**Background**

A service company watches pipelines, power lines and large sites for its clients, and builds and repairs its own field equipment. Its crews work from clearings and yards with no runway and no launcher. They need a battery-electric fixed-wing surveillance drone that takes off and lands vertically. About 60 will be built a year. It is a premium product: flight performance and field repair matter more than unit cost, but tooling must pay off at this volume.

**Goals**

- Fly for 3 hours, cruising at 75 km/h on an average of 700 W, and reach 110 km/h.
- Carry up to 4 kg of camera payload, its mount included, and payloads down to 2 kg without ballast.
- Give steady daylight and thermal pictures, turning all round without an end stop, and from the horizon to straight down.
- Let the crew change batteries without tools.
- Let the crew cut power to all propellers while the avionics stay on.

**Constraints**

- Take-off mass: 28 kg.
- Wing span: at most 4.7 m. Taken down for a van, no part longer than 2.6 m.
- Electrical system: 48 V nominal, to suit the company's chargers and test gear.
- Landing: vertical touchdown at 1 m/s on firm ground, without damage.
- Environment: light rain, dust, and sun that heats the skin 30 K above the temperature at which it was assembled.
- The company's own staff must be able to replace damaged parts one by one.

Processes, materials and suppliers are open.

# The design

**What vertical flight and three hours ask for**

The target is 28 kg, but the materials chosen below bring my estimate to about 32 kg. I therefore work the loads at 32 kg, which is 314 N. The cases that size the aircraft are hover, a 3 g pull-up, 110 km/h, and touchdown at 1 m/s, which brings 0.5 × 32 × 1² = 16 J.

**Design decisions**

1. **Four fixed rotors lift, and one propeller cruises.** Tilting the lift rotors would save a motor. But their 28 × 9.2 inch propellers would need 30.6 m/s / 0.234 m = 7,850 rpm at top speed even without slip, and a 170 rpm/V motor on 44.4 V turns 7,550 unloaded.
   - Hover needs about 705 W of ideal power a rotor. At three-quarters efficiency and 4,000 rpm that is 2.2 N m, and about 2.5 N m at the front pair, which carries more. The motors are rated at 3 N m and peak at 6.4.
   - In cruise the pusher needs about 680 W at 4,600 rpm, or 1.4 N m, against a rated 2.

2. **Two booms carry both rotors and tail.** A fuselage carried on to the tail would run through the 508 mm pusher disc. Carbon tubes of 40 × 37 mm at x = ±690 hold the rotors 755 mm apart, which leaves 44 mm between blade tips. The inverted-V tail clears the pusher by about 50 mm.

3. **The camera rides in the nose, and the batteries trim it.** Under the wing, legs and rotors would crowd its view. In the nose it hangs 1.29 m ahead of the balance point, and ballast for a light payload would cost as much mass as the payload saves. So both packs ride on a sled. Moving 9 kg by one 30 mm step balances 9 × 30 / 1,290 = 0.21 kg of payload, and twelve steps cover 2.5 kg. A spring plunger locks the sled's index bar.

4. **The wing parts on a tube.** A 40 × 36 mm carbon joiner runs through the pod and 530 mm into each wing. At 3 g an exposed panel lifts about 413 N, 0.78 m out. At the wing root, where the joiner stands alone between the sleeves of pod and wing, that gives 324 N m / 2,161 mm³ = 150 MPa. Whether the tube bears that isn't shown yet: its supplier must state its bending strength, and the joiner's slots for the wing bolts, 370 mm further out, have to be worked out. With 1.54 m² of area, cruise needs a lift coefficient of 0.77.

5. **Formed skins, and their mass.** Carbon laminate would be lighter, but ten skins an aircraft make 600 lay-ups and cures a year. I form polycarbonate sheet over one-sided tools instead: 1.0 mm for the pod, 0.6 mm for the wing. Glass-faced foam, 4 mm thick, keeps the wing skins and belly from buckling. This choice costs part of the excess mass.

6. **Each control surface has its own servo.** At 110 km/h a fully deflected aileron needs about 0.3 × 572 Pa × 0.054 m² × 0.073 m = 0.7 N m, and a ruddervator less. The servos are rated at 1.5 N m and drive through equal 34 mm arms.

7. **A three-axis camera mount on rubber.** A slip ring lets pan turn without end, and tilt reaches ±90°.
   - Wind on the hood loads pan with an estimated 1.4 N m. A larger motor is rated at 1.5 N m and peaks at 3.2. That is only 7% above an estimate, so lasting hold isn't shown: the wind's moment at 110 km/h has to be measured, and the hood made smaller or the motor larger if it is higher.
   - Roll and tilt have 0.2 N m, 0.35 at peak. The head is balanced about tilt, so mainly gusts, friction and leads remain.
   - The roll drive carries yoke and head overhung, so its bearings stand 28.5 mm apart. I estimate 0.6 kN on the front one at landing, against a static rating of 0.83 kN.
   - A milled aluminium box arm joins pan to roll; the printed hood is a fairing that also houses the controller.

8. **Two sprung feet and a folding nose wheel.** A fixed third leg would stand in the camera's rear view. The nose leg swings 105°, 15° past upright, so weight holds it on a stop. Lifting less than 0.1 kg at 0.36 m takes under 0.4 N m, and the retract is rated at 1.5. The main bow is a 40 × 25 × 1.5 mm aluminium box tube. It yields at 276 MPa × 1,540 mm³ / 232 mm = 1.8 kN a foot. Bow and buffers absorb an estimated 25 J, so 16 J brings about 1.5 kN a foot, or 9 g. A landing on one foot pulls the lower half of the far clamp down with 232 / 100 = 2.32 times the foot's force. The bow gives way fully at 276 MPa × 1,773 mm³ / 232 mm = 2.11 kN, which limits the pull to 2.32 × 2.11 = 4.9 kN and the clamp's bending to 4.9 kN / 2 × 15.5 mm = 38 N m. With the 5 mm of the upper halves that would be 910 MPa, far past yield; the lower halves have 10 mm under the bow, and see 228 MPa.

9. **One bus, and one plug that cuts off the propellers.** The packs hold 2 × 27 Ah × 44.4 V = 2,400 Wh. Hover draws about 5 kW, or 130 A at 39 V, shared by two packs with 150 A fuses. All five speed controllers lie behind an arming plug; the avionics are fed ahead of it by two separate leads, either of which is enough.

**How the pieces are made**

- Pod shells and wing skins: thermoformed polycarbonate, openings routed afterwards. Rims of sunk ledges are ramped so that the sheet can follow.
- Frames, trays and ribs: phenolic laminate of 1.5, 2 and 3 mm, routed. Tabs place the frames and trays; slots are longer than the tabs by the cutter's round ends.
- Hatches, fairings, tail shells, control surfaces and camera housings: PA12, printed from powder, because their shapes vary and 60 sets would not repay moulds. Closed bodies have holes for loose powder.
- Clamps, saddles, pan arm and head lid: milled 6061-T6. Flat motor and damper plates are laser-cut.
- Camera drive bases and hubs: turned, with bearing and motor seats in one chucking.
- Leg bow: bent tube, left without holes.

Bought: carbon tubes, foam cores, motors, propellers, servos, retract, packs, cameras, radio, autopilot and connectors.

**Leads**

- Boom power runs through 26 mm holes in the ribs and on inside the booms.
- Wings, outer panels and tail part at blind-mate plugs.
- The pack leads lie in a bight under the rear hatch, which pays out as the sled moves aft.

**Assembly and service**

1. Bond wells, liners and the framed skeleton, with trays and boards, into the lower shell.
2. Screw in the nose leg through its belly slot; close the deck; fit the pusher from behind, then the main legs.
3. Build the wing panels on their spars. Slide them on, draw the inner ones home by thumb screw, and bolt them.
4. Clamp on the booms; plug on the tail.
5. Hang the camera mount and tighten its ring nut from above, through the nose opening.
6. Load the packs under the rear hatch, strap them, push the sled to its hole and plug them in.

The payload goes on before the packs and comes off after them. Without it, and with the sled fully aft, the balance point lies at y = (32 × 90 + 4 × 1,200) / 28 = 274 mm, 8 mm behind the middle of the main feet, and the aircraft may tip on its tail even without a push: safe standing without the camera is missed.

**Check against the brief**

- 3 hours: missed. (2,400 − 300 Wh for hover) / 800 W = 2.6 h with no reserve; I expect about two and a half.
- 700 W in cruise: missed by estimate, 700 × 32/28 = 800 W.
- 75 km/h: to be tested.
- 110 km/h: to be tested. The pusher's pitch allows 33 m/s at 6,500 rpm, a thin margin over 30.6; thrust and motor torque there must be worked out first, and a coarser propeller or a stronger motor chosen if they fall short.
- 4 kg payload: to be confirmed by weighing; the sled's aft stop is set for it.
- 2 kg without ballast: met by calculation, down to 1.5 kg.
- All-round and downward view: met in travel; the main legs remain in the rear view, which the buyer has yet to be asked about. Picture steadiness: to be tested.
- Batteries without tools: met, by quarter-turn studs, cam buckle and plunger.
- Propeller isolation: met.
- 28 kg: missed, about 32 kg.
- Span 4.7 m: met, 4.20 m.
- Longest part 2.6 m: met, the pod with its spinner at 2.28 m.
- 48 V: met for the bus, which runs from 50 V full down to 39 V; that the company's chargers suit packs of twelve lithium-ion cells has to be confirmed.
- 1 m/s landing: to be tested. A landing on one foot may bend the bow for good: one side absorbs about half of the 25 J, and up to 16 J may come. Taller buffers or a stronger bow must be designed before release.
- Rain and dust: to be tested; hatches have gaskets, but the lift motors are open, so a type with coated windings and sealed bearings has to be specified.
- 30 K of sun: to be tested. Skins held by carbon spars see about 4.8 MPa, against an estimated 8 at buckling.
- Replaceable parts: partly met, for wings, booms, tail, legs, drives and camera; the bonded pod is repaired as one.
- Cost: not costed. That the tools for ten formed skins pay off at 60 aircraft a year isn't shown either; it takes tool and part prices.

The weakest point is yaw. The nose reaches 1.44 m ahead of the balance point and the tail acts only 0.7 m behind it, so there is almost no natural weathercock stability. The autopilot must hold heading with the ruddervators, and flight tests must prove that it can.

**Next steps**

The model that follows has none of these changes yet; all four points hold up its release.

1. Set the main feet further aft, so that the aircraft can't tip on its tail if the camera comes off first; work out how far, and the nose leg's added load. Design taller buffers or a stronger bow for a landing on one foot.
2. Stand a fixed fin on each tail socket for weathercock stability; work out its area, and trim its mass.
3. Ask the buyer: accept 32 kg, 800 W and two and a half hours, or pay for carbon skins, whose saving has yet to be worked out, and packs with more energy per kilogram? Even at 28 kg, 2,100 Wh / 700 W = 3.0 h leaves no reserve.
4. Ask the buyer whether the main legs may stay in the camera's rear view, and whether a complete spare pod will do; screwed shells would add mass.

design.py (build123d, millimetres) builds the pieces and their assembly, and ends with product, the parts list, where each made piece names the folder of its shop programs. Its other words: bodies: what moves as one, the first standing still; joins: how the copies of a body hold; joints: a tree, each at 0 in the pose drawn; stops: copies that meet at the end of a range; loops: pins that close a linkage; cables: drawn only; order: each copy with the way it comes from, and how far; show: about six seconds of the product at work; yearly: how many are made in a year; spec: the ratings, loads, sizes and flows of such a product; drives: what moves each axis; tools: tool points with their payload; balances: it walks, flies, swims or balances. Part 1 of 6:

FILE: design.py
"""A battery lift-plus-cruise surveillance aircraft. x along the span (its left is +x), nose toward -y, feet on z = 0."""
import math
from bisect import bisect
from functools import cache

from build123d import *


BOND, GLUE, RIM = 0.2, 0.12, 0.08  # play of a bonded seat, glue line on a face, and half the line between two formed halves
SLIM, THIN, THICK = 1.5, 2, 3  # the three laminate plates
WALL, LIGHT_WALL, FAIRING_WALL = 1.6, 1.2, 1  # printed nylon
CORE = 4  # rigid foam with a glass face, bonded behind the wing skins and the belly, which it keeps from buckling
STRIP_T, POD_STRIP_W, WING_STRIP_TO = 0.25, 20, 0.012  # glass strips behind the butt seams; the wing's reaches this fraction of the chord

# Pod. Rows: y, half width at the seam, crown, shoulder chine (x, z), half width of the belly, keel
POD = [
    (-1350, 66, 496, 58, 495, 61, 484),
    (-1300, 84, 531, 68, 521, 71, 432),
    (-1245, 101, 561, 78, 547, 86, 386),
    (-1175, 118, 590, 87, 572, 104, 344),
    (-1120, 127, 607, 93, 587, 110, 338),
    (-1000, 140, 632, 102, 608, 115, 335),
    (-700, 150, 658, 111, 629, 119, 331),
    (-400, 152, 657, 114, 633, 119, 334),
    (0, 150, 637, 116, 620, 116, 351),
    (200, 146, 627, 115, 613, 112, 370),
    (350, 141, 620, 111, 606, 106, 387),
    (540, 132, 613, 104, 598, 97, 402),
    (700, 117, 606, 93, 590, 85, 414),
    (780, 97, 594, 77, 578, 70, 430),
    (825, 76, 578, 60, 565, 54, 447),
    (855, 54, 561, 42, 551, 39, 469),
]
POD_STATIONS = [-1342, -1332, *range(-1320, -1110, 15), -1105, -1075, -1040, *range(-1000, 700, 50), 700, 730, 756, 780, 800, 816, 830, 843, 855]
SEAM_Z, NOSE_Y, FIREWALL_Y, POD_END_Y = 490, POD[0][0], 780, POD[-1][0]
SHELL = 1.0
NOSE_FRAME_Y, PAYLOAD_FRAME_Y, FRONT_FRAME_Y, BAY_FRAME_Y, WING_FRAME_Y, ROD_FRAME_Y, GUIDE_FRAME_Y, STOP_FRAME_Y = -1140, -1000, -680, -330, 55, 300, 515, 729  # front faces
FRAME_RIM, GUIDE_DUCT, STOP_DUCT = 20, (112, 490), (96.5, 482)  # the cruise drive's lead runs low, away from the compass
LONGERON_X, LONGERON_Z, LONGERON_D = 124, 478, 12
PACK_W, PACK_L, PACK_H, PACK_PAD_T = 150, 162, 116, 6  # the two packs ride one behind the other on a sled, far aft, to balance the gimbal
PACK_ROOM, PACK_STRIP_X, PACK_STRIP_T, PACK_RAIL_H = 3.5, 30, 5, 16  # room to swell over a pack; foam strips hold it down
PACK_NOTCH, PACK_LEADS_Z = (10, 40), (104, 93)  # the leads leave a pack in a notch of its right front corner
PACK_BIGHT, PACK_BIGHT_Y = 140, (10, -60, -130)  # under the hatch they lie in a bight so wide, which pays out as the sled goes to its aft stop
PACK_SOCKET, PACK_SOCKET_X, PACK_SOCKET_Z, PACK_SOCKET_PITCH = (34, 18), 36, 450, 46
FLOOR_Z, TRAY_Z, FLOOR_HALF = 402, 428, 80  # undersides of the equipment tray and the pack tray
SLED_HALF, SLED_FOOT, SLED_L, SLED_SIDE_H, SLED_BACK_H, SLED_Z = 79, 81.5, 335, 32, 82, TRAY_Z + THIN
SHELF_Z, SIDE_X, GUIDE_X, GUIDE_H = SLED_Z + THIN + PACK_H + PACK_ROOM, 93, SLED_FOOT + 0.5, 10  # steps in the frames and the rails' tabs guide the sled's foot
TAB, SIDE_TABS_Z, SHELF_TABS_Y, SIDE_DUCT = 24, (480, 576), (130, 215), (112, 515)
RAIL_X, RAIL_H, RAIL_TABS_Y, KEEL_X, KEEL_TABS_Y = GUIDE_X + THIN / 2, 22, (-260, -140, -20), 27, (-620, -470)  # under the two trays
HATCHES = FRONT_HATCH, REAR_HATCH, AVIONICS_HATCH = (-650, -345, 92, 40), (-315, 40, 98, 40), (100, 256, 78, 30)  # over the boards, the bay where the packs are loaded, and the autopilot: from, to, half width, corner radius
GASKET_W, GASKET_T, GASKET_FITTED, HATCH_RIM = 5, 1.5, 1, 8  # foam tape on each ledge, squeezed by a third
LEDGE, JOGGLE, RAMP, HATCH_PLAY, SCREW_IN = 17, SHELL + GASKET_FITTED, 5, 1.5, 6
HATCH_SCREWS = [(x * (hatch[2] - SCREW_IN), y) for hatch, ys in zip(HATCHES, ((-610, -497, -385), (-275, -137, 0), (130, 226))) for y in ys for x in (1, -1)]
COVER_Z = 530  # the nose cover's lower seam
COVER_Y, COVER_SCREWS_Y = -1012, (-1200, -1045)  # its rear seam and its screws
TRIM_PITCH, TRIM_STEPS, TRIM_SET = 30, 12, 6  # at its aft stop the sled balances the rated 4 kg, and each step forward 0.21 kg less; it is set for this gimbal
SLED_AFT_Y = STOP_FRAME_Y - THIN - SLED_L
SLED_Y, PACK_Y = SLED_AFT_Y - TRIM_SET * TRIM_PITCH, SLED_L - THICK - PACK_PAD_T * 2 / 3 - 2 * PACK_L  # the sled's front, and the front pack's face from there
STRAP_W, STRAP_T, STRAP_Z = 25, 1.2, 48  # its lower edge, over the sled's underside
BAR, BAR_X, BAR_Z, BAR_FROM, BAR_TO = 12, 86, 447, -380, 150  # the index bar, by which the sled is drawn and locked; its ends from the sled's front
LOCK_T, LOCK_TOP, LOCK_SCREWS, INDEX_PIN = 14, 16, [(15, -4), (15, 10)], 4  # about the bar's axis
LOCK_Y = WING_FRAME_Y - LOCK_T / 2
VENT_COVER, BAY_VENT = (-400, -200, 532, 580), (-265, 556, 26)  # on the left flank: from, to, bottom, top; the battery bay's breather under it: y, z, diameter
SENSOR_Y, SENSOR_X, SENSOR_W, SENSOR_H, PANEL_W, PANEL_H = -1329, 29, 40, 22, 116, 54
SENSOR_Z, SENSOR_SEAT_Y = 464, -1321  # the sensors look straight ahead, from level recesses in the sloping chin
WELL_HALF, WELL_FRONT_Y, WELL_TOP_Z = 41, -1272, 411
WELL_BACK = 44  # behind the pan axis, where the wind sways the gimbal on its dampers
DOME_Y, DOME_Z, DOME_R, DOME_CAP_AT = 395, 604, 98, 62
DOME_FLOOR_Z, DOME_SCREW_Z, DOME_SCREW_ANGLES = 624, 630, (90, -15, 195)
ANTENNA_Y, ANTENNA_H = 130, 74
ARMING_X, ARMING_Y, ARMING_W, ARMING_L, ARMING_PINS, SWITCH_Y = 62, -520, 20, 48, (14, -14), -475
VENT_Y, VENT_X = 660, 30
RADIO_Y, SINK_W, SINK_L, SINK_T, FIN_H = -15, 64, 114, 2, 7  # the radio's heat sink, under the belly
RADIO_SIZE, RADIO_HOLES, SINK_HOLES = (50, 84, 17), (38, 68), (38, 99)

# Wing, along its own chord plane. Rows: x, leading edge, chord, thickness
WING = [(190, 0, 500, 112), (721.5, 0, 450, 91), (2020, 0, 200, 32)]
ROOT_X, BREAK_X, TIP_X = (row[0] for row in WING)
WING_Z, DIHEDRAL, INCIDENCE, CAMBER = 554, 1.3, 3, 0.02
SKIN, SEAM = 0.6, 0.3  # wall, and half the gap between two panels
WINGLET = [(2020.3, 0, 0, 200, 32, 0), (2046, 1, 2, 190, 28, 14), (2070, 11, 8, 170, 21, 38), (2086, 26, 16, 145, 14, 52), (2097, 41, 26, 118, 7, 55)]  # x, z, leading edge, chord, thickness, lean
FILLET = [(80, -46, 558, 136, -15), (140, -26, 532, 125, -8), (165, -8, 510, 116, -2.5), (189.6, 0, 500, 112, 0)]  # root fillet: x, leading edge, chord, thickness, drop
FILLET_SPLIT_Y = 280  # in two, to suit the printer
SPAR_Y, SPAR_Z, JOINER_D, JOINER_BORE, SLEEVE_D = 90, 582, 40, 36, 42
ROD_Y, ROD_Z, ROD_D, ROD_BORE, ROD_SLEEVE_D = 255, 560, 16, 14, 18
SLIDE = 0.15  # tube in tube
SPAR_FROM, SPAR_TO, PIN_FROM, PIN_TO = 400, 1290, 600, 945
TIP_SPAR_Y, TIP_SPAR_Z, TIP_SPAR_D, TIP_SPAR_FROM, TIP_SPAR_TO = 48, 3, 20, 920, 2004
WING_BOLT_X, WING_BOLT_Z, BOLT_HOLE, JOINER_SLOT, BOLT_BLOCK_T = 560, 547, 6.5, (11, 8), 12
DRAW_Y, DRAW_Z, DRAW_TUBE_D, DRAW_SCREW_L = 135, 592, 8, 110  # from inside the pod, a thumb screw draws each wing home on its plug
CORE_FROM, CORE_TO = 0.06, 0.92  # the cores lie between these fractions of the chord
DOUBLER_X, DOUBLER_UNDER = 652, 0.03  # the band over the boom: its inboard edge, and how far it wraps under the nose
CONDUIT_Y, CONDUIT_Z, CONDUIT_D, LEAD_D = 170, 4, 26, 10
ROOT_PLUG, PANEL_PLUG, PANEL_PLUG_Z, PLUG_L, SOCKET_GAP = (44, 16), (28, 12), CONDUIT_Z + 7, 14, 0.8  # blind-mate connectors
AILERON_FROM, AILERON_TO, AILERON_HINGE = 1170, 1900, 0.75
PITOT_X, PITOT_Y, PITOT_DROP = 1215, 130, 86

# Control linkage, in the frame of its hinge: x along the hinge, y aft, z up.
HINGE_D, BUSH_D, BUSH_L, BUSH_FLANGE, END_GAP = 8, 10, 6, 1, 2.2
FORK_IN, FORK_OUT, FORK_R = THICK / 2 + 0.25, THICK / 2 + 3.25, 6.5  # the middle hinge straddles the horn, and places the surface along its span
HINGE_GAP, ARM, ARM_RAKE, PUSHROD = 7, 34, 20, 70
SERVO_FACE, SERVO_H, SERVO_FLANGE, SERVO_EARS = 6, 37, 14, (-34, 14)
BAY_X, BAY_Y, BAY_W, BAY_L, COVER_T, COVER_FLANGE = 18, -77, 66, 74, 2.4, 0.9
BAY_SCREWS = [(BAY_X + x * (BAY_W / 2 - 5.5), BAY_Y + y * (BAY_L / 2 - 5.5)) for x in (1, -1) for y in (1, -1)]

# Booms and lift rotors
BOOM_X, BOOM_Z = 690, 499
BOOM_D, BOOM_BORE, BOOM_END_Y = 40, 37, 850
FRONT_ROTOR_Y = -250  # ahead of the wing, not under its edge, so that the rotors bracket the balance point
REAR_ROTOR_Y = 505
CANT = 6
SADDLE_Y, SADDLE_TOP_Z, TENON_Z, TENON_H = (50, 310), 572, 555, 16
CLAMP_W, CLAMP_H, CLAMP_T, CLAMP_SCREW_X, CLAMP_Y, CLAMP_GAP = 56, 24, 8, 24, 28, 0.5
DOWEL_HOLE = 3.1  # for a 3 mm pin
MOTOR_D, MOTOR_H, PROP_HUB_H, PROP_PLATE_T, PROP_STUB = 88.5, 43.4, 14, 3, 23.5
MOTOR_PLATE_T, MOTOR_PCD, PROP_PCD = 5, 40, 23  # four M4 on each circle
ESC_W, ESC_L, ESC_H, ESC_HOLES = 36, 84, 18, (26, 32)
FAIRING_W, FAIRING_H, FAIRING_R, PYLON_FROM, PYLON_TO = 70, 68, 20, 20, 385
PUCK_H, PUCK_EDGE, FRONT_PUCK_R, REAR_PUCK_R = 74, 26, 84, 60
FRONT_PUCK_SCREWS, REAR_PUCK_SCREWS, PUCK_SCREW_Z = (10, -55, -125, 170), (20, -20, 160, 200), 5
LIFT_BLADE = [(14, 34, 11, 4), (45, 46, 10, 20), (100, 74, 8, 20.5), (165, 70, 6, 13), (245, 52, 4, 8.5), (315, 32, 2.6, 7), (355.5, 10, 1.4, 6)]  # radius, chord, thickness, pitch angle
PUSHER_BLADE = [(12, 24, 13, 58), (50, 38, 10, 44), (105, 50, 7, 25), (160, 44, 4.5, 17), (215, 29, 2.8, 12.5), (254, 12, 1.5, 11)]
PUSHER_Z, PUSHER_ANGLE = 515, 66
PUSHER_MOTOR_D, PUSHER_MOTOR_L, PUSHER_PCD, PUSHER_HUB_H = 63, 80, 44, 24
PUSHER_ESC_Z, COWL_SCREWS = 458, [(x * 74, z) for x in (1, -1) for z in (470, 548)]
PUSHER_PLATE_T, PUSHER_PLATE_SCREWS, PROP_PLATE_D = 3, (112, 40), 44

# Tail, along its panel from the apex
TAIL_Y, APEX_Z, TAIL_SLOPE, TAIL_CHORD, TAIL_THICK, TAIL_HINGE = 715, 912, 35.5, 240, 29, 0.7
TAIL_FROM, TAIL_TO, ELBOW_R = 45, 645, 130
TAIL_HALF = (TAIL_TO - TAIL_FROM) / 2
TAIL_SPAR_Y, TAIL_SPAR_D, TAIL_SPAR_OUT, TAIL_LEAD_Y = 40, 14, 30, 125
TAIL_SPLIT_X, TAIL_RIBS_X, TAIL_BOLT_Y, TAIL_WALL = -60, (-180, 110, 205), 790, 0.9

# Legs
LEG_Y, FOOT_X, LEG_SPLAY, BUFFER_D, BUFFER_H = 266, 282, 30, 30, 25
BOW_Z, BOW_W, BOW_H, BOW_WALL, BOW_R, BOW_END_Z = 352, 40, 25, 1.5, 75, 44
LEG_CLAMP_X, LEG_CLAMP_W, LEG_CLAMP_H, LEG_CLAMP_T, LEG_BOLT_Y, LEG_BOLT_HOLE = 50, 62, BOW_H / 2 + 5, 10, 25.5, 5.3  # the bolts pass beside the bow, which has no holes
LEG_CLAMP_LOW = LEG_CLAMP_H + 5  # the lower halves are thicker: in a landing on one foot, the far one holds the bow up
LEG_BLOCK_W, LEG_BLOCK_L, LEG_NUT_D, LEG_NUT_L = 120, 2 * (ROD_FRAME_Y - GLUE - LEG_Y), 7, 20
LEG_FRAME_Y, LEG_NUT_Z = LEG_Y - LEG_BLOCK_L / 2 - GLUE - THIN, BOW_Z + LEG_CLAMP_H + LEG_NUT_L
LEG_BOLTS = [(x * LEG_CLAMP_X, LEG_Y + y * LEG_BOLT_Y) for x in (1, -1) for y in (1, -1)]
NOSE_LEG_Y, NOSE_LEG_Z, STRUT_D, LEG_SLOT_HALF, LEG_SLOT_Y = -600, 380, 16, 24, (-670, -200)  # folded away in flight; the retract drops out through the slot
STRUT_FROM, STRUT_BOLT_Y, WHEEL_WELL_Z = 12, 46, 413  # from the pivot: the strut's end and its cross bolt; the roof over the wheel
NOSE_SWING, WHEEL_D, WHEEL_W, WHEEL_CHEEK, STRUT_SEAT = 105, 56, 17, 12.3, 36  # it swings past centre, so that the weight holds it on its stop
NOSE_AXLE = (NOSE_LEG_Z - WHEEL_D / 2) / math.sin(math.radians(NOSE_SWING))
RETRACT_SCREWS = [(x * 16.5, NOSE_LEG_Y + y) for x in (1, -1) for y in (-52, 4)]

# Boards on the equipment tray
BOARD_T, POST_H = 1.6, 8
POWER_W, POWER_L, POWER_Y = 150, 110, -400
SUPPLY_W, SUPPLY_L, SUPPLY_Y = 150, 100, -540
BOARD_EDGE, BOARD_PROPS = 5, [(0, POWER_Y - 19), (0, POWER_Y + 9)]  # two more posts prop the power board under its terminals
PACK_TERMINALS, BUS_TERMINALS, ARMED_TERMINALS = [(-46, y) for y in (22, 6, -10, -26)], *([(x, y) for y in (16, 2, -12, -26)] for x in (-9, 9))  # from the power board's middle
MOTOR_TERMINALS, TERMINAL_PAIR = [(30, y) for y in (36, 18, 0, -18, -36)], 17  # the plus ones, and how far out the minus ones stand
FEED_PLUGS, MONITOR_PLUG = [(5, -48), (5, -38), (5, 30)], (-37.5, 48.5)  # two feeds for the supply board, one for the gimbal
RAILS = {"right ruddervator": (8, 2.5), "right aileron": (8, 2.5), "avionics A": (5, 1.5), "avionics B": (5, 1.5), "nose leg": (8, 1), "radio and pitot": (12, 1.2), "left aileron": (8, 2.5), "left ruddervator": (8, 2.5)}  # volts, peak amperes
RAIL_PITCH, RAIL_PLUG_Y, SUPPLY_INLETS = 16.4, -40, [(-30, 45), (30, 45)]  # from the supply board's middle
AVIONICS_Y, PAD_T = 178, 5

# Gimbal, about the point where its three axes cross
GIMBAL_Y, GIMBAL_Z = -1200, 208
HEAD_HALF, HEAD_FRONT, HEAD_SPLIT, HEAD_BOTTOM, HEAD_WALL = 52, -50, 49, -76, 2.4  # balanced about the tilt axis
HEAD_RIM, HEAD_VENT, HEAD_FINS_X, HEAD_FIN_T, HEAD_FIN_H = 3.5, (-36, -56), range(-48, 49, 12), 1.2, 14  # the gasket's land, the breather in the left cheek, and the fins of the lid
LENS_Z, BEZEL_D, BEZEL_H, LENS_D = 32, 98, 10, 68
THERMAL_X, THERMAL_Z, THERMAL_D = 24, -48, 34
SMALL_WINDOWS, SMALL_WINDOW_D = [(x, z) for z in (-27, -56) for x in (-34, -12)], 13
HEAD_SCREWS, CAMERA_SCREWS = [(side * x, z) for side in (1, -1) for x, z in ((30, -69), (42, -6), (42, 48))], [(x * 18, LENS_Z + z * 22) for x in (1, -1) for z in (1, -1)]
DRIVE_D, DRIVE_L, BASE_PCD, HUB_PCD, BASE_HOLE_D, PILOT_D = 48, 25, 38, 34, 30, 14  # the direct drives of roll and tilt
PAN_MORE, PAN_WIDER, PAN_PCD = 18, 11.5, 60  # the pan drive is so much longer and larger in radius, to hold the hood across the wind
ROLL_BOSS_D, ROLL_BOSS_L = 26, PAN_MORE  # the roll drive carries the head overhung, so its rear bearing sits in a boss through the pan arm's foot
ARM_IN, ARM_HALF, ARM_WALL, ARM_FRONT, ARM_COVER_H = 54, 42, 3, -40, 16
ARM_PANEL, ARM_PANEL_SUNK, ARM_PANEL_SCREWS_Z = (20, 68), 0.7, (-26, 0, 26)
TILT_STOP, TILT_LUG_R, TILT_LUG_HALF, TILT_STOP_T = 95, (27, 35), 10, 4  # the head's hard stops; the radii and half angle of its lugs, and how deep they reach into the arms
CROSSBAR_FROM, CROSSBAR_TO, CROSSBAR_HALF, ROLL_WALL = 111, 127, 26, 6
HOOD_FRONT, HOOD_HALF, HOOD_BOTTOM, HOOD_TOP, HOOD_BACK, HOOD_BOX_HALF, TUNNEL_R = 14, 112, -36, 120, 204, 98, 105
HOOD_WALL_Y, CUP_T, HOOD_SEAM_Z = CROSSBAR_TO + DRIVE_L, 27, 82
PAN_ARM_W, PAN_ARM_TOP, PAN_ARM_BACK, PAN_ARM_FLOOR, PAN_LID_T = 36, HOOD_TOP - FAIRING_WALL, HOOD_WALL_Y + ROLL_WALL, 1.5, 1  # the box arm from the pan drive to the roll drive
PAN_SEAT_T, PAN_SPACER_D, PAN_LEAD_Z = 7.5, 8, (113.5, 108)  # what is left under its screws' heads; where the lead enters and leaves it
LID_SCREWS = [(x * 88, z) for x in (1, -1) for z in (-22, 108)]
CONTROLLER_Z, CONTROLLER_HOLES = 70, 45
NECK_D, NECK_PLAY, SPIGOT_D, RING_D, RING_H, KEY_R = 49, 3.5, 30, 54, 12, 20  # quick release, worked from above with the nose cover off
PAYLOAD_SHELF_Z, DAMPER_H, DAMPER_PITCH, DAMPER_PLATE_T, GUSSET_X = 420, 20, 80, 3, 56

PAN_HUB_Z = GIMBAL_Z + HOOD_TOP + CUP_T
NECK_Z = PAN_HUB_Z + DRIVE_L + PAN_MORE
DAMPER_PLATE_Z = PAYLOAD_SHELF_Z + THICK + DAMPER_H
NECK_H = DAMPER_PLATE_Z - NECK_Z
PACK_RAIL_L = GUIDE_FRAME_Y - ROD_FRAME_Y - THICK
PACK_RAILS_Y = (GUIDE_FRAME_Y - PACK_RAIL_L / 2, STOP_FRAME_Y - PACK_RAIL_L / 2)
INNER_RIBS_X = (ROOT_X + 1.4, 430, BOOM_X - CLAMP_W / 2 - BOND - THIN / 2, BOOM_X + CLAMP_W / 2 + BOND + THIN / 2)
HINGE_RIBS_X = (AILERON_FROM - THIN / 2, AILERON_TO + THIN / 2)
OUTER_RIBS_X = (BREAK_X + 1.8, 935, HINGE_RIBS_X[0], 1280, 1470, 1680, HINGE_RIBS_X[1], 2000)
SIDES, DOWN, UP, FORE, AFT = (1, -1), (0, 0, -1), (0, 0, 1), (0, -1, 0), (0, 1, 0)


# ---------------------------------------------------------------- plain features

def sin(angle):
    return math.sin(math.radians(angle))


def cos(angle):
    return math.cos(math.radians(angle))


def block(x0, x1, y0, y1, z0, z1):
    return Solid.make_box(x1 - x0, y1 - y0, z1 - z0, Plane((x0, y0, z0)))


def pin(at, way, d, length):
    return Solid.make_cylinder(d / 2, length, Plane(at, z_dir=way))


def turned(*profile):
    """A solid of revolution about z, from its corners (radius, z)."""
    return Solid.revolve(Face(Wire.make_polygon([(r, 0, z) for r, z in profile])), 360, Axis.Z)


def sleeve(outside, bore, z0, z1):
    return turned((bore / 2, z0), (outside / 2, z0), (outside / 2, z1), (bore / 2, z1))


def rounded(plane, width, height, radius, depth):
    """A rounded rectangle on the plane, drawn out along the plane's normal."""
    face = Face.make_rect(width, height, plane)
    return Solid.extrude(face.fillet_2d(radius, face.vertices()), plane.z_dir * depth)


def level(x, y, z):
    return Plane((x, y, z))


def facing(x, y, z, way=-1):
    """The upright plane through a point that faces forward (way -1) or aft (way 1); its x is the aircraft's."""
    return Plane((x, y, z), (1, 0, 0), (0, way, 0))


def cut(*shapes):
    add(list(shapes), mode=Mode.SUBTRACT)


def keep(shape):
    add(shape, mode=Mode.INTERSECT)


def ring(pcd, count=4, start=45):
    return [(pcd / 2 * cos(start + 360 * k / count), pcd / 2 * sin(start + 360 * k / count)) for k in range(count)]


def square(width, length):
    return [(x * width / 2, y * length / 2) for x in SIDES for y in SIDES]


def spot(at, way):
    """The place of a fastener whose head looks along way."""
    return Plane(at, z_dir=way).location


# ---------------------------------------------------------------- outer forms

def blend(rows, at):
    """The row at this station, on curves that pass through the given rows and never overshoot them."""
    steps = [b[0] - a[0] for a, b in zip(rows, rows[1:])]
    rates = [[(v - u) / h for u, v in zip(a, b)] for a, b, h in zip(rows, rows[1:], steps)]
    slopes = [rates[0], *([3 * (g + h) / ((2 * h + g) / p + (h + 2 * g) / q) if p * q > 0 else 0 for p, q in zip(a, b)] for a, b, g, h in zip(rates, rates[1:], steps, steps[1:])), rates[-1]]
    k = min(max(bisect([r[0] for r in rows], at) - 1, 0), len(steps) - 1)
    h, t = steps[k], (at - rows[k][0]) / steps[k]
    return [(1 + 2 * t) * (1 - t) ** 2 * a + t * (1 - t) ** 2 * h * p + t * t * (3 - 2 * t) * b + t * t * (t - 1) * h * q for a, b, p, q in zip(rows[k], rows[k + 1], slopes[k], slopes[k + 1])]


def stations(start, end, step):
    count = max(round((end - start) / step), 3)
    return [start + (end - start) * k / count for k in range(count + 1)]


def pod_arch(y, side, inset=0.0, rim=0.0):
    """Five edges over the upper (side 1) or lower (side -1) half of the pod at y, from +x to -x, inset inside its skin and ending rim short of the seam."""
    _, wide, crown, chine_x, chine_z, belly, keel = blend(POD, y)
    if side > 0:
        corner, middle, up, across = (chine_x, chine_z - SEAM_Z), 2 * crown - chine_z - SEAM_Z, 0.16, 0.07
    else:
        corner, middle, up, across = (belly, (SEAM_Z - keel) * 0.975), (SEAM_Z - keel) * 1.025, 0.36, 0.24
    cage = [Vector(wide, 0), Vector(wide - 0.24 * (wide - corner[0]), 0.55 * corner[1]), Vector(*corner), Vector(0, middle)]
    ways = [(b - a).normalized() for a, b in zip(cage, cage[1:])]
    inward = [Vector(-w.Y, w.X) for w in ways]
    foot = Vector(wide - inset, rim)
    bulge, knee = (cage[k + 1] + (inward[k] + inward[k + 1]) * (inset / (1 + inward[k].dot(inward[k + 1]))) for k in (0, 1))
    peak = Vector(0, middle + inset / inward[2].Y)
    below, above = cage[2] + (cage[1] - cage[2]) * up + inward[1] * inset, cage[2] + (cage[3] - cage[2]) * across + inward[2] * inset
    half = [foot, bulge, below, knee, above]
    points = [Vector(p.X, y, SEAM_Z + side * p.Y) for p in (*half, peak, *(Vector(-p.X, p.Y) for p in half[::-1]))]
    return [Edge.make_bezier(*points[k:k + 3]) for k in range(0, 10, 2)]


def pod_ring(y, inset=0.0):
    return Wire(pod_arch(y, 1, inset) + pod_arch(y, -1, inset))


def pod_stations(start, end):
    return [start, *(y for y in POD_STATIONS if start + 6 < y < end - 6), end]


@cache
def pod(start, end, inset=0.0):
    """The pod between two stations, as one solid."""
    return Solid.make_loft([pod_ring(y, inset) for y in pod_stations(start, end)])


@cache
def pod_sheet(side, start, end, outer=0.0, inner=SHELL):
    """The upper or lower half of the pod's skin, between two insets."""
    sections = []
    for y in pod_stations(start, end):
        a, b = pod_arch(y, side, outer, RIM), pod_arch(y, side, inner, RIM)
        sections.append(Wire([Edge.make_line(b[0] @ 0, a[0] @ 0), *a, Edge.make_line(a[-1] @ 1, b[-1] @ 1), *b[::-1]]))
    return Solid.make_loft(sections)


def pod_point(x, y, side, inset=0.0):
    """The point of the deck (side 1) or the belly (side -1) at x, y."""
    hits = (edge.intersect(Plane.YZ.offset(x)) for edge in pod_arch(y, side, inset)[1:4])
    return next(filter(None, hits)).vertex().center()


def pod_spot(x, y, side):
    """The plane that touches the pod there; its normal points out of the pod."""
    at = pod_point(x, y, side)
    way = -pod_arch(y, side)[2].tangent_at(at)
    return Plane(at, way, way.cross(pod_point(x, y + 2, side) - pod_point(x, y - 2, side)) * side)


def flank_point(y, z, inset=0.0):
    """The point of the pod's left flank at y, z."""
    flank = pod_arch(y, 1 if z > SEAM_Z else -1, inset)[0]
    return flank @ 0 if z == SEAM_Z else flank.intersect(Plane.XY.offset(z)).vertex().center()


def flank_spot(side, y, z):
    """The plane that touches the left (side 1) or right flank there; its normal points out of the pod, its y along it."""
    at, up, aft = (Vector(side * p.X, p.Y, p.Z) for p in (flank_point(y, z), flank_point(y, z + 1) - flank_point(y, z - 1), flank_point(y + 2, z) - flank_point(y - 2, z)))
    return Plane(at, up, aft.cross(up) * side)


def seam_line(y, inset, half=POD_STRIP_W / 2):
    """Three points across the left seam of the shells."""
    return [flank_point(y, SEAM_Z + way * half, inset) for way in (-1, 0, 1)]


def well_plan(grow, z):
    """The outline of the gimbal's recess, grown by so much, at the height z."""
    half, back = WELL_HALF + grow, GIMBAL_Y + WELL_BACK + grow
    face = Face(Wire.make_polygon([(x, y, z) for x, y in ((half, WELL_FRONT_Y - grow), (half, back), (-half, back), (-half, WELL_FRONT_Y - grow))]))
    face = face.fillet_2d(18 + grow, face.vertices().sort_by(Axis.Y)[:2])
    return face.fillet_2d(half - 4, face.vertices().sort_by(Axis.Y)[-2:])


def hatch_plan(hatch, grow):
    start, end, half, radius = hatch
    return rounded(level(0, (start + end) / 2, 600), 2 * (half + grow), end - start + 2 * grow, radius + grow, 80)


def foil_height(s, chord, thick, side, camber=CAMBER):
    """Height of the upper (side 1) or lower (side -1) surface at the fraction s of the chord: a NACA four-digit section."""
    return side * 5 * thick * (0.2969 * math.sqrt(s) - 0.126 * s - 0.3516 * s ** 2 + 0.2843 * s ** 3 - 0.1036 * s ** 4) + 4 * camber * chord * s * (1 - s)


def foil_points(chord, thick, side, inset=0.0, camber=CAMBER, end=1.0, rim=0.0, count=14):
    """Points (y, z) along one surface from the leading edge, inset inside it; they stop rim short of the chord plane."""
    def point(u):
        at = lambda v: Vector(v * v * chord, foil_height(v * v, chord, thick, side, camber))
        way = (at(u + 1e-5) - at(max(u - 1e-5, 0))).normalized()
        return at(u) + Vector(way.Y, -way.X) * inset * side

    def meets(outside, inside):
        for _ in range(30):
            u = (outside + inside) / 2
            outside, inside = (u, inside) if point(u).Y * side < rim else (outside, u)
        return inside

    first, last = meets(0, 0.5), min(meets(1, 0.5), math.sqrt(end))
    points = [point(first + (last - first) * k / count) for k in range(count + 1)]
    return [(p.X, p.Y if p.Y * side > rim + 1e-4 else rim * side) for p in points]


def curve(points):
    return Edge.make_spline([Vector(p) for p in points], parameters=list(range(len(points))))


def foil(plane, chord, thick, inset=0.0, camber=CAMBER, land=0.6):
    """A closed section on the plane, its chord along the plane's x, with a land at the trailing edge."""
    top, bottom = (foil_points(chord, thick, side, inset, camber, 1 - 12 * inset / chord) for side in SIDES)
    top[-1], bottom[-1] = (top[-1][0], max(top[-1][1], land)), (top[-1][0], min(bottom[-1][1], -land))
    bottom[0] = top[0] = ((top[0][0] + bottom[0][0]) / 2, 0)
    edge = curve([plane.from_local_coords(p) for p in top[::-1] + bottom[1:]])
    return Wire([edge, Edge.make_line(edge @ 1, edge @ 0)])


def wing_row(x):
    """Leading edge, chord and thickness of the wing at x."""
    a, b = WING[:2] if x <= BREAK_X else WING[1:]
    return [u + (v - u) * (x - a[0]) / (b[0] - a[0]) for u, v in zip(a[1:], b[1:])]


def across(x, y=0.0, z=0.0, lean=0.0):
    """The plane of a section at x, leaning inward at its top by lean."""
    return Plane((x, y, z), (0, 1, 0), (cos(lean), 0, sin(lean)))


def wing_foil(x, inset=0.0):
    edge, chord, thick = wing_row(x)
    return foil(across(x, edge), chord, thick, inset)


def wing_body(start, end, inset=0.0):
    return Solid.make_loft([wing_foil(x, inset) for x in (start, end)], ruled=True)


def tail_foil(plane, inset=0.0):
    return foil(plane, TAIL_CHORD, TAIL_THICK, inset, 0)


def wing_place(side):
    """Where the left (side 1) or right (side -1) wing's own coordinates lie."""
    return Pos(0, 0, WING_Z) * Rot(0, -side * DIHEDRAL, 0) * Rot(-INCIDENCE, 0, 0)


def in_wing(x, y, z):
    """Where a line along the aircraft's x, through y and z, crosses the left wing's station x, in the wing's coordinates."""
    a, b = (Plane(wing_place(1)).to_local_coords(Vector(far, y, z)) for far in (0, 1000))
    return a + (b - a) * ((x - a.X) / (b.X - a.X))


def skin_arch(x, side, inset):
    """The line of one skin at x, inset inside the section."""
    edge, chord, thick = wing_row(x)
    return [(x, edge + y, z) for y, z in foil_points(chord, thick, side, inset, rim=RIM)]


def skin(start, end, side):
    sections = []
    for x in (start, end):
        a, b = curve(skin_arch(x, side, 0)), curve(skin_arch(x, side, SKIN))
        sections.append(Wire([a, Edge.make_line(a @ 1, b @ 1), b, Edge.make_line(b @ 0, a @ 0)]))
    return Solid.make_loft(sections, ruled=True)


def core_section(plane, chord, thick, side, outer, inner, front=CORE_FROM, back=CORE_TO):
    """A band along one surface of a section, between two insets and two fractions of the chord."""
    def point(s, inset):
        a, at, b = (Vector(t * chord, foil_height(t, chord, thick, side)) for t in (s - 1e-4, s, s + 1e-4))
        way = (b - a).normalized()
        return plane.from_local_coords(at + Vector(way.Y, -way.X) * inset * side)

    a, b = (curve([point(front + (back - front) * (k / 12) ** 1.5, inset) for k in range(13)]) for inset in (outer, inner))
    return Wire([a, Edge.make_line(a @ 1, b @ 1), b, Edge.make_line(b @ 0, a @ 0)])


def winglet(inset=0.0):
    body = Solid.make_loft([foil(across(x, edge, z, lean), chord, thick, inset) for x, z, edge, chord, thick, lean in WINGLET])
    return body - [block(TIP_X, 2200, -10, 220, 30, 90), block(2060, 2200, 112, 220, -20, 90)] if inset else body


def root_fillet(inset=0.0):
    rows = [blend(FILLET, x) for x in stations(FILLET[0][0], FILLET[-1][0], 27)]
    body = Solid.make_loft([foil(across(x, edge, drop), chord, thick, inset) for x, edge, chord, thick, drop in rows])
    return wing_place(1) * (body - block(FILLET[-1][0] - THIN, 200, -80, 560, -90, 90) if inset else body)


def hinge_point(x):
    """The aileron's hinge line at x, in the wing's coordinates."""
    edge, chord, thick = wing_row(x)
    return Vector(x, edge + AILERON_HINGE * chord, foil_height(AILERON_HINGE, chord, thick, 0))


def aileron_frame(side=1):
    """The frame of the aileron's horn, in the coordinates of the wing on that side."""
    a, b = hinge_point(AILERON_FROM), hinge_point(AILERON_TO)
    middle, way = (a + b) / 2, (b - a).normalized()
    way = Vector(way.X, side * way.Y, side * way.Z)
    return Plane((side * middle.X, middle.Y, middle.Z), way, Vector(UP) - way * way.Z)


def flap_outline(plane, radius, length, drop, inset=0.0):
    """The section of a control surface about its hinge: a round nose, and flanks that run to the trailing edge."""
    r, lean = radius - inset, math.degrees(math.asin(radius / length))
    tail, land = length - inset / sin(lean), 0.55
    turn = math.degrees(math.atan2(-drop, length))
    at = lambda u, v: plane.from_local_coords(Vector(u, v).rotate(Axis.Z, turn))
    top, bottom = at(r * sin(lean), r * cos(lean)), at(r * sin(lean), -r * cos(lean))
    return Wire([Edge.make_three_point_arc(top, at(-r, 0), bottom), *(Edge.make_line(a, b) for a, b in ((bottom, at(tail, -land)), (at(tail, -land), at(tail, land)), (at(tail, land), top)))])


def aileron_sizes(x):
    _, chord, thick = wing_row(x)
    return foil_height(AILERON_HINGE, chord, thick, 1, 0) - 0.4, (1 - AILERON_HINGE) * chord - 3, hinge_point(x).Z


def ruddervator_sizes():
    return foil_height(TAIL_HINGE, TAIL_CHORD, TAIL_THICK, 1, 0) - 0.2, (1 - TAIL_HINGE) * TAIL_CHORD, 0


def panel_point(along, side=1):
    """The point of the tail's leading edge that lies so far down a panel from the apex."""
    return Vector(side * along * cos(TAIL_SLOPE), TAIL_Y, APEX_Z - along * sin(TAIL_SLOPE))


def panel_place(side):
    """Where a tail panel's own coordinates lie: x from the middle of its span, y from its leading edge."""
    return Plane(panel_point((TAIL_FROM + TAIL_TO) / 2, side), (cos(TAIL_SLOPE), 0, -side * sin(TAIL_SLOPE)), (side * sin(TAIL_SLOPE), 0, cos(TAIL_SLOPE))).location


def blade(rows):
    """A propeller blade along x. Rows: radius, chord, thickness, pitch angle. Turning right-handed about z, it pulls toward +z."""
    sections = []
    for radius, chord, thick, angle in rows:
        plane = Plane((radius, 0, 0), (0, -cos(angle), -sin(angle)), (1, 0, 0))
        ring = [plane.from_local_coords((chord * (0.5 * math.cos(t) + 0.08), 0.5 * thick * math.sin(t) * (1 - 0.5 * math.cos(t)))) for t in (k * math.pi / 6 for k in range(12))]
        sections.append(Wire([Edge.make_spline(ring, periodic=True, parameters=list(range(13)))]))
    return Solid.make_loft(sections)


# ---------------------------------------------------------------- pod

def nose_wall(side):
    """The low wall that shuts a shell at the tip of the nose."""
    arch = pod_arch(NOSE_Y, side, 0.15, 0.15)
    return Solid.extrude(Face(Wire([*arch, Edge.make_line(arch[-1] @ 1, arch[0] @ 0)])), (0, SHELL, 0))


def root_holes():
    """Where the tubes and the wing leads pass the pod's side: y, z, diameter."""
    lead = (wing_place(1) * Pos(ROOT_X, CONDUIT_Y, CONDUIT_Z)).position
    return [(SPAR_Y, SPAR_Z, SLEEVE_D + BOND), (ROD_Y, ROD_Z, ROD_SLEEVE_D + BOND), (DRAW_Y, DRAW_Z, DRAW_TUBE_D + BOND), (CONDUIT_Y, round(lead.Z), 24)]


def under_belly(x, y, width, length, radius):
    return rounded(level(x, y, 300), width, length, radius, 1).faces().sort_by(Axis.Z)[0]


def sensor_opening(grow=0.0):
    return under_belly(0, SENSOR_Y, PANEL_W - 12 + 2 * grow, 28 + 2 * grow, 5 + grow)


def radio_opening(grow=0.0):
    return under_belly(0, RADIO_Y, SINK_W - 7 + 2 * grow, SINK_L - 4 + 2 * grow, 5 + grow)


def belly_openings():
    """What is routed out of the belly, as faces under it."""
    return [
        sensor_opening(),
        well_plan(0, 300),
        under_belly(0, sum(LEG_SLOT_Y) / 2, 2 * LEG_SLOT_HALF, LEG_SLOT_Y[1] - LEG_SLOT_Y[0], 8),  # nose leg
        radio_opening(),
        under_belly(ARMING_X, ARMING_Y, ARMING_W + 4, ARMING_L + 4, 4),
        under_belly(ARMING_X, SWITCH_Y, 18, 18, 8),
        *(under_belly(x * VENT_X, VENT_Y, 12, 60, 5) for x in (1, 0, -1)),  # cooling air for the cruise drive
    ]


def belly_holes():
    return [(x, y, LEG_NUT_D + 0.5) for x, y in LEG_BOLTS] + [(0, ANTENNA_Y, 11)]


def make_lower_shell():
    with BuildPart() as shell:
        add(pod_sheet(-1, NOSE_Y, FIREWALL_Y))
        add(nose_wall(-1))
        cut(*(Solid.extrude(face, (0, 0, SEAM_Z - 305)) for face in belly_openings()))
        cut(*(pin((x, y, 300), UP, d, 120) for x, y, d in belly_holes()))
    return shell.part


def deck(hatch, outer, inner):
    """A layer of the deck round a hatch, between two insets."""
    return pod_sheet(1, hatch[0] - 50, hatch[1] + 60, outer, inner)


def joggle(hatch, inset, top):
    """The room over the sunk ledge that a hatch lies on, from its face, JOGGLE below this inset, up to the inset top. Its rim is a gentle ramp."""
    def rim(grow, z=None, depth=0):
        edges = hatch_plan(hatch, grow).faces().sort_by(Axis.Z)[0].outer_wire().order_edges()
        runs = [[edge @ t for t in stations(0, 1, max(50 / edge.length, 0.07) / 2)] for edge in edges]
        return Wire([curve([(p.X, p.Y, z or pod_point(p.X, p.Y, 1, depth).Z) for p in run]) for run in runs])

    low, high = HATCH_PLAY - RAMP, HATCH_PLAY + 2 * RAMP
    funnel = Solid.make_loft([rim(low, 600), rim(low, depth=inset + 2 * JOGGLE), rim(high, depth=inset - JOGGLE), rim(high, 690)], ruled=True)
    return deck(hatch, top, inset + JOGGLE) & funnel


def make_upper_shell():
    with BuildPart() as shell:
        add(pod_sheet(1, COVER_Y + SEAM, FIREWALL_Y))
        for hatch in HATCHES:
            add(joggle(hatch, SHELL, SHELL / 2))
            cut(joggle(hatch, 0, -SHELL / 2))
        cut(*(hatch_plan(hatch, -LEDGE) for hatch in HATCHES), *hatch_holes(hatch_seats() + vent_seats()), pin((0, DOME_Y, 590), UP, 12, 60), bay_vent(0))
        cut(*(pin((-170, y, z), (1, 0, 0), d, 340) for y, z, d in root_holes()))
    return shell.part


def hatch_seats(start=NOSE_Y, end=POD_END_Y):
    return [pod_spot(x, y, 1) for x, y in HATCH_SCREWS if start < y < end]


def cover_seats():
    return [flank_spot(side, y, COVER_Z + SCREW_IN) for y in COVER_SCREWS_Y for side in SIDES]


def vent_seats():
    """On the face of the vent cover."""
    start, end, bottom, top = VENT_COVER
    return [flank_spot(1, y, z).offset(JOGGLE) for y in (start + 10, end - 8) for z in (bottom + 8, top - 8)]


def bay_vent(grow):
    y, z, d = BAY_VENT
    return pin((100, y, z), (1, 0, 0), d + 2 * grow, 70)


def flank_layer(outer, inner):
    """A layer of the flank round the vent cover, between two insets."""
    return pod_sheet(1, VENT_COVER[0] - 50, VENT_COVER[1] + 50, outer, inner)


def make_vent_cover():
    """The battery bay breathes through a membrane under it, and out of the slot near its rear edge."""
    start, end, bottom, top = VENT_COVER
    middle = across(100, (start + end) / 2, (bottom + top) / 2)
    with BuildPart() as cover:
        add(flank_layer(-JOGGLE, -0.03) & rounded(middle, end - start, top - bottom, 6, 70))
        cut(flank_layer(SHELL - JOGGLE, SHELL) & rounded(middle, end - start - 30, top - bottom - 6, 4, 70))
        cut(rounded(across(100, end - 20, (bottom + top) / 2), 5, top - bottom - 10, 2, 70), *hatch_holes(vent_seats()))
    return cover.part


def hatch_holes(seats):
    return [pin(seat.origin + seat.z_dir * 4, -seat.z_dir, 3.4, 10) for seat in seats]


def hatch_pads(seats):
    """A lid's screws draw these down on the ledge, which sets the gasket's squeeze."""
    return [pin(seat.origin - seat.z_dir * SHELL / 2, -seat.z_dir, 7, JOGGLE - SHELL / 2 - 0.03) for seat in seats]


def hatch_lid(hatch):
    """A rim inside the opening stiffens it along its gasket."""
    seats = hatch_seats(*hatch[:2])
    with BuildPart() as lid:
        add(deck(hatch, 0, SHELL))
        keep(hatch_plan(hatch, 0))
        add(deck(hatch, SHELL / 2, SHELL + HATCH_RIM) & (hatch_plan(hatch, -LEDGE - 1) - hatch_plan(hatch, -LEDGE - 1 - LIGHT_WALL)))
        add(hatch_pads(seats))
        cut(*hatch_holes(seats))
    return lid.part


def make_front_hatch():
    return hatch_lid(FRONT_HATCH)


def make_rear_hatch():
    return hatch_lid(REAR_HATCH)


def make_avionics_hatch():
    return hatch_lid(AVIONICS_HATCH)


def nose_layer(outer, inner, start=NOSE_Y + 30):
    """A layer of the deck round the nose cover, between two insets."""
    return pod_sheet(1, start, PAYLOAD_FRAME_Y + 150, outer, inner)


def over_nose(grow):
    """The room that the nose cover lies in, grown by so much."""
    return block(-200, 200, NOSE_Y - 10, COVER_Y + grow, COVER_Z - grow, 700)


def make_nose_sill():
    """The band between the shells' seam and the nose cover, with the ledge that the cover lies on. It is bonded all along the seam, and its arch under the deck; it carries only the cover."""
    with BuildPart() as sill_band:
        add(nose_layer(0, SHELL, NOSE_Y))
        cut(over_nose(SEAM), block(-200, 200, COVER_Y - SEAM, 0, SEAM_Z, 700))
        add(nose_wall(1))
        add(nose_layer(SHELL / 2, JOGGLE + SHELL / 2) & block(-200, 200, NOSE_Y, COVER_Y - 1, COVER_Z - 6, COVER_Z - 1))
        add(nose_layer(JOGGLE, JOGGLE + SHELL) & (over_nose(8) - over_nose(-LEDGE)))
        add(nose_layer(SHELL + GLUE, JOGGLE + SHELL / 4) & block(-200, 200, COVER_Y + 1, COVER_Y + 10, COVER_Z - 7, 700))
        cut(*hatch_holes(cover_seats()))
    return sill_band.part


def make_nose_cover():
    """Over the gimbal's ring nut, plug and rubber mounts."""
    with BuildPart() as lid:
        add(nose_layer(0, SHELL))
        keep(over_nose(-SEAM))
        add(hatch_pads(cover_seats()))
        cut(*hatch_holes(cover_seats()))
    return lid.part


def frame_face(y, thickness, inset):
    """The largest outline that stays inset inside the pod over a plate's thickness, and clears the seam strips, laid flat: x across, y up."""
    narrow = y + thickness * (y > -500)
    face = Face(facing(0, narrow, 0).to_local_coords(pod_ring(narrow, inset)))
    if y > STOP_FRAME_Y:
        return face
    ramps = seam_line(narrow, inset - 0.1, POD_STRIP_W / 2 + 4)
    notch = [(p.X, p.Z) for p in (ramps[0], *seam_line(narrow, inset + STRIP_T + GLUE, POD_STRIP_W / 2 + 0.5), ramps[2])] + [(200, SEAM_Z)]
    return face - [Face(Wire.make_polygon([(side * x, z) for x, z in notch])) for side in SIDES]


def tab_slot(width, height):
    """A routed slot for a tab: longer than the tab by the cutter's round ends."""
    RectangleRounded(width + (2.4 if width > height else BOND), height + (BOND if width > height else 2.4), 1.05, mode=Mode.SUBTRACT)


def ring_frame(y, thickness, bar_top):
    """A frame's outline with its longeron holes, open above bar_top."""
    add(frame_face(y, thickness, SHELL + GLUE))
    _, wide, _, chine_x, chine_z, _, _ = blend(POD, y)
    half = [(LONGERON_X - 22, bar_top), (LONGERON_X - 13, SEAM_Z - 40), (LONGERON_X - 13, SEAM_Z), (wide - FRAME_RIM - 2, SEAM_Z + 30), (chine_x - FRAME_RIM + 6, chine_z - FRAME_RIM + 6)]
    top = blend(POD, y)[2] - FRAME_RIM
    window = Face(Wire.make_polygon([*half, (0, top), *((-x, z) for x, z in half[::-1])]))
    add(window.fillet_2d(12, window.vertices()), mode=Mode.SUBTRACT)
    with Locations(*((side * LONGERON_X, LONGERON_Z) for side in SIDES)):
        Circle(LONGERON_D / 2 + BOND / 2, mode=Mode.SUBTRACT)


def floor_slots(z, *xs):
    with Locations(*((x, z + THIN / 2) for x in xs)):
        tab_slot(TAB, THIN)


def sill(y, top):
    """The part of a frame's outline that lies under a level."""
    add(frame_face(y, THIN, SHELL + GLUE))
    with Locations((0, top)):
        Rectangle(400, 400, align=(Align.CENTER, Align.MIN), mode=Mode.SUBTRACT)


def make_nose_frame():
    """Carries the payload shelf close behind the dampers; the gussets lie in its slots."""
    with BuildPart() as frame:
        with BuildSketch():
            sill(NOSE_FRAME_Y, PAYLOAD_SHELF_Z)
            with Locations(*((side * GUSSET_X, PAYLOAD_SHELF_Z) for side in SIDES)):
                tab_slot(THICK, 82)
            with Locations((0, 380)):
                RectangleRounded(84, 50, 14, mode=Mode.SUBTRACT)
            with Locations(*((side * 86, 390) for side in SIDES)):
                Circle(17, mode=Mode.SUBTRACT)
        extrude(amount=THIN)
    return frame.part


def make_front_leg_frame():
    """With the rod frame, it leads the landing load from the leg block out to the side frames."""
    with BuildPart() as frame:
        with BuildSketch():
            sill(LEG_FRAME_Y, TRAY_Z)
            with Locations((0, 406)):
                SlotOverall(70, 18, mode=Mode.SUBTRACT)
        extrude(amount=THIN)
    return frame.part


def make_payload_frame():
    with BuildPart() as frame:
        with BuildSketch():
            ring_frame(PAYLOAD_FRAME_Y, THICK, PAYLOAD_SHELF_Z + 12)
            with Locations(*((side * GUSSET_X, 0) for side in SIDES)):
                with Locations((0, 372), (0, 404)):
                    tab_slot(THICK, 16)
            with Locations((0, PAYLOAD_SHELF_Z + THICK / 2)):
                tab_slot(2 * TAB, THICK)
            with Locations((0, 383)):
                RectangleRounded(84, 54, 14, mode=Mode.SUBTRACT)
            with Locations(*((side * 85, 392) for side in SIDES)):
                Circle(17, mode=Mode.SUBTRACT)
        extrude(amount=THICK)
    return frame.part


def make_front_frame():
    with BuildPart() as frame:
        with BuildSketch():
            ring_frame(FRONT_FRAME_Y, THIN, FLOOR_Z + 12)
            floor_slots(FLOOR_Z, -40, 40)
            with Locations(*((side * 66, 370) for side in SIDES)):  # between them it shuts the leg's well
                RectangleRounded(62, 42, 18, mode=Mode.SUBTRACT)
        extrude(amount=THIN)
    return frame.part

def make_bay_frame():
    """Open at the top; its sill carries the packs' sockets."""
    with BuildPart() as frame:
        with BuildSketch():
            ring_frame(BAY_FRAME_Y, THIN, TRAY_Z + 12)
            with Locations((0, TRAY_Z + 12)):
                RectangleRounded(140, 56, 8)
            with Locations((0, 420)):
                SlotOverall(104, 18, mode=Mode.SUBTRACT)
            with Locations(*((side * PACK_SOCKET_X, PACK_SOCKET_Z) for side in SIDES)):
                RectangleRounded(*seat_for(PACK_SOCKET), mode=Mode.SUBTRACT)
                with Locations(*ring(PACK_SOCKET_PITCH, 2, 0)):
                    Circle(1.7, mode=Mode.SUBTRACT)
            with Locations((0, 660)):
                Rectangle(320, 120, mode=Mode.SUBTRACT)
            floor_slots(FLOOR_Z, -40, 40)
            floor_slots(TRAY_Z, -76, 76)
            with Locations((0, 340)):
                RectangleRounded(2 * LEG_SLOT_HALF, 108, 14, mode=Mode.SUBTRACT)
            with Locations(*((side * 68, 371) for side in SIDES)):
                RectangleRounded(66, 38, 16, mode=Mode.SUBTRACT)
        extrude(amount=THIN)
    return frame.part


def pack_window():
    """The sled slides through it, between two steps; the pack tray lies on its sill."""
    with Locations((0, TRAY_Z)):
        RectangleRounded(2 * GUIDE_X, 2 * GUIDE_H, 1.5, align=(Align.CENTER, Align.MIN), mode=Mode.SUBTRACT)
    with Locations((0, TRAY_Z + GUIDE_H)):
        RectangleRounded(2 * SIDE_X, SHELF_Z - TRAY_Z - GUIDE_H, 2, align=(Align.CENTER, Align.MIN), mode=Mode.SUBTRACT)


def box_frame(y, low, high, screws=()):
    """One end of the wing box. Low and high: the middle, width and height of its lightening holes."""
    with BuildPart() as frame:
        with BuildSketch():
            add(frame_face(y, THICK, SHELL + GLUE))
            pack_window()
            for side in SIDES:
                with Locations((side * (SIDE_X + THICK / 2), SIDE_TABS_Z[1])):
                    tab_slot(THICK, TAB)
                with Locations((side * (SIDE_X + THICK / 2 - 2), SIDE_TABS_Z[0])):
                    tab_slot(THICK + 4, TAB)
                with Locations((side * SIDE_DUCT[0], SIDE_DUCT[1])):
                    SlotOverall(46, 22, 90, mode=Mode.SUBTRACT)
                with Locations((side * LONGERON_X, LONGERON_Z)):
                    Circle((LONGERON_D + BOND) / 2, mode=Mode.SUBTRACT)
            for z, width, height in (low, high):
                with Locations((0, z)):
                    RectangleRounded(width, height, 8, mode=Mode.SUBTRACT)
            for at in screws:
                with Locations(at):
                    Circle(2.25, mode=Mode.SUBTRACT)
        extrude(amount=THICK)
    return frame.part


def make_wing_frame():
    return box_frame(WING_FRAME_Y, (392, 170, 44), (591, 170, 52), [(BAR_X + x, BAR_Z + z) for x, z in LOCK_SCREWS])


def make_rod_frame():
    return box_frame(ROD_FRAME_Y, (406, 70, 18), (584, 160, 40))


def make_guide_frame():
    with BuildPart() as frame:
        with BuildSketch():
            add(frame_face(GUIDE_FRAME_Y, THIN, SHELL + GLUE))
            pack_window()
            with Locations((0, 584)):
                RectangleRounded(140, 28, 12, mode=Mode.SUBTRACT)
            with Locations((0, 414)):
                SlotOverall(120, 10, mode=Mode.SUBTRACT)
            with Locations(GUIDE_DUCT):
                Circle(7, mode=Mode.SUBTRACT)
        extrude(amount=THIN)
    return frame.part


def make_stop_frame():
    with BuildPart() as frame:
        with BuildSketch():
            add(frame_face(STOP_FRAME_Y, THIN, SHELL + 0.02))  # the pod's taper opens the glue line forward
            floor_slots(TRAY_Z, -40, 40)
            with Locations(*((side * 45, z) for side in SIDES for z in (464, 522))):
                RectangleRounded(70, 38, 12, mode=Mode.SUBTRACT)
            with Locations((0, 579)):
                RectangleRounded(120, 20, 9, mode=Mode.SUBTRACT)
            with Locations(STOP_DUCT):
                Circle(6, mode=Mode.SUBTRACT)
        extrude(amount=THIN)
    return frame.part


def make_firewall():
    with BuildPart() as wall:
        with BuildSketch():
            add(frame_face(FIREWALL_Y - THICK, THICK, SHELL + 0.02))  # the pod's taper opens the glue line forward
            with Locations((0, PUSHER_Z)):
                RectangleRounded(ESC_L + 8, 58, 8, mode=Mode.SUBTRACT)
                with Locations(*square(*PUSHER_PLATE_SCREWS)):
                    Circle(2.25, mode=Mode.SUBTRACT)
                with Locations((0, 54)):
                    RectangleRounded(90, 22, 10, mode=Mode.SUBTRACT)
                with Locations((76, -6), (-76, -6)):
                    RectangleRounded(16, 40, 7, mode=Mode.SUBTRACT)
            with Locations(*COWL_SCREWS, *((v, PUSHER_ESC_Z + u) for u, v in square(*ESC_HOLES))):
                Circle(1.7, mode=Mode.SUBTRACT)
        extrude(amount=THICK)
    return wall.part


def make_pusher_plate():
    """Comes off the firewall from behind, with the cruise motor."""
    with BuildPart() as plate:
        with BuildSketch():
            RectangleRounded(*(pitch + 14 for pitch in PUSHER_PLATE_SCREWS), 7)
            Circle(12, mode=Mode.SUBTRACT)
            with Locations(*ring(PUSHER_PCD), *square(*PUSHER_PLATE_SCREWS)):
                Circle(2.25, mode=Mode.SUBTRACT)
            with Locations((43, 0), (-43, 0)):
                RectangleRounded(22, 24, 8, mode=Mode.SUBTRACT)
        extrude(amount=PUSHER_PLATE_T)
    return plate.part


def make_side_frame():
    """Carries the wing's sleeves. x is the aircraft's y."""
    front, back = WING_FRAME_Y + THICK, ROD_FRAME_Y
    with BuildPart() as frame:
        with BuildSketch():
            Polygon((front, TRAY_Z), (back, TRAY_Z), (back, 604), (front, 618), align=None)
            with Locations(*(((front + back) / 2, z) for z in SIDE_TABS_Z)):
                Rectangle(back - front + 2 * THICK, TAB)
            for y, z, d in root_holes():
                with Locations((y, SHELF_Z + 20 if y == CONDUIT_Y else z)):
                    Circle(2.25 if y == DRAW_Y else d / 2, mode=Mode.SUBTRACT)
            with Locations(*((y, SHELF_Z + THIN / 2) for y in SHELF_TABS_Y)):
                tab_slot(TAB, THIN)
            for y, z, width, height in ((145, 488, 140, 84), (265, 488, 44, 84), (214, 582, 40, 30)):  # a post stays over the leg frame
                with Locations((y, z)):
                    RectangleRounded(width, height, min(width, height) / 2 - 2, mode=Mode.SUBTRACT)
        extrude(amount=THICK)
    return frame.part


def board_holes(width, length):
    return square(width - 2 * BOARD_EDGE, length - 2 * BOARD_EDGE)


def rail_x(name):
    return RAIL_PITCH * (list(RAILS).index(name) - (len(RAILS) - 1) / 2)


def board_posts():
    return [(x, POWER_Y + y) for x, y in board_holes(POWER_W, POWER_L)] + [(x, SUPPLY_Y + y) for x, y in board_holes(SUPPLY_W, SUPPLY_L)]


def tray(front, back, front_tabs, back_tabs, tab_length):
    with Locations((0, (front + back) / 2)):
        Rectangle(2 * FLOOR_HALF, back - front)
    with Locations(*((x, front) for x in front_tabs)):
        Rectangle(TAB, 2 * THIN)
    with Locations(*((x, back) for x in back_tabs)):
        Rectangle(TAB, 2 * tab_length)


def make_equipment_tray():
    with BuildPart() as plate:
        with BuildSketch():
            tray(FRONT_FRAME_Y + THIN, BAY_FRAME_Y, (-40, 40), (-40, 40), THIN)
            with Locations(*RETRACT_SCREWS):
                Circle(2.25, mode=Mode.SUBTRACT)
            with Locations(*board_posts(), *BOARD_PROPS):
                Circle(2.5, mode=Mode.SUBTRACT)
            with Locations(*((side * 51, y) for side in SIDES for y in (POWER_Y, SUPPLY_Y))):
                RectangleRounded(34, 68, 14, mode=Mode.SUBTRACT)
            with Locations(*((side * KEEL_X, y) for side in SIDES for y in KEEL_TABS_Y)):
                tab_slot(THIN, TAB)
            with Locations((0, NOSE_LEG_Y - 30)):  # for the retract's leads; its case covers the hole
                Circle(8, mode=Mode.SUBTRACT)
        extrude(amount=THIN)
    return plate.part


def make_leg_keel():
    """Carries the nose leg's load to two frames. Bonded to tray and belly, it is a wall of the leg's well. x is the aircraft's y, y = 0 the tray's underside."""
    front, back = FRONT_FRAME_Y + THIN + GLUE, BAY_FRAME_Y - GLUE
    belly = [(y, pod_point(KEEL_X + SLIM / 2, y, -1, SHELL + GLUE).Z - FLOOR_Z) for y in stations(front, back, 60)]
    with BuildPart() as keel:
        with BuildSketch():
            Polygon((front, 0), *belly, (back, 0), align=None)
            with Locations(*((y, 0) for y in KEEL_TABS_Y)):
                Rectangle(TAB, 2 * THIN)
        extrude(amount=SLIM)
    return keel.part


def make_wheel_well():
    """Behind the bay frame it shuts the leg's well over the folded wheel; its flange is bonded on the belly."""
    front, back, half = BAY_FRAME_Y + THIN + GLUE, LEG_SLOT_Y[1] + 2, LEG_SLOT_HALF + BOND

    def room(grow):
        corners = [(front, 320), (back + grow, 320), (back + grow, WHEEL_WELL_Z - 16), (back - 16, WHEEL_WELL_Z + grow), (front + 60, WHEEL_WELL_Z + grow), (front, FLOOR_Z - 4 + grow)]
        return Solid.extrude(Face(Wire.make_polygon([(-half - grow, y, z) for y, z in corners])), (2 * (half + grow), 0, 0))

    with BuildPart() as well:
        add(room(LIGHT_WALL))
        add(block(-half - 7, half + 7, front, back + 7, 320, 360) - pod(-350, -150, SHELL + GLUE + LIGHT_WALL))
        keep(pod(-350, -150, SHELL + GLUE))
        cut(room(0))
    return well.part
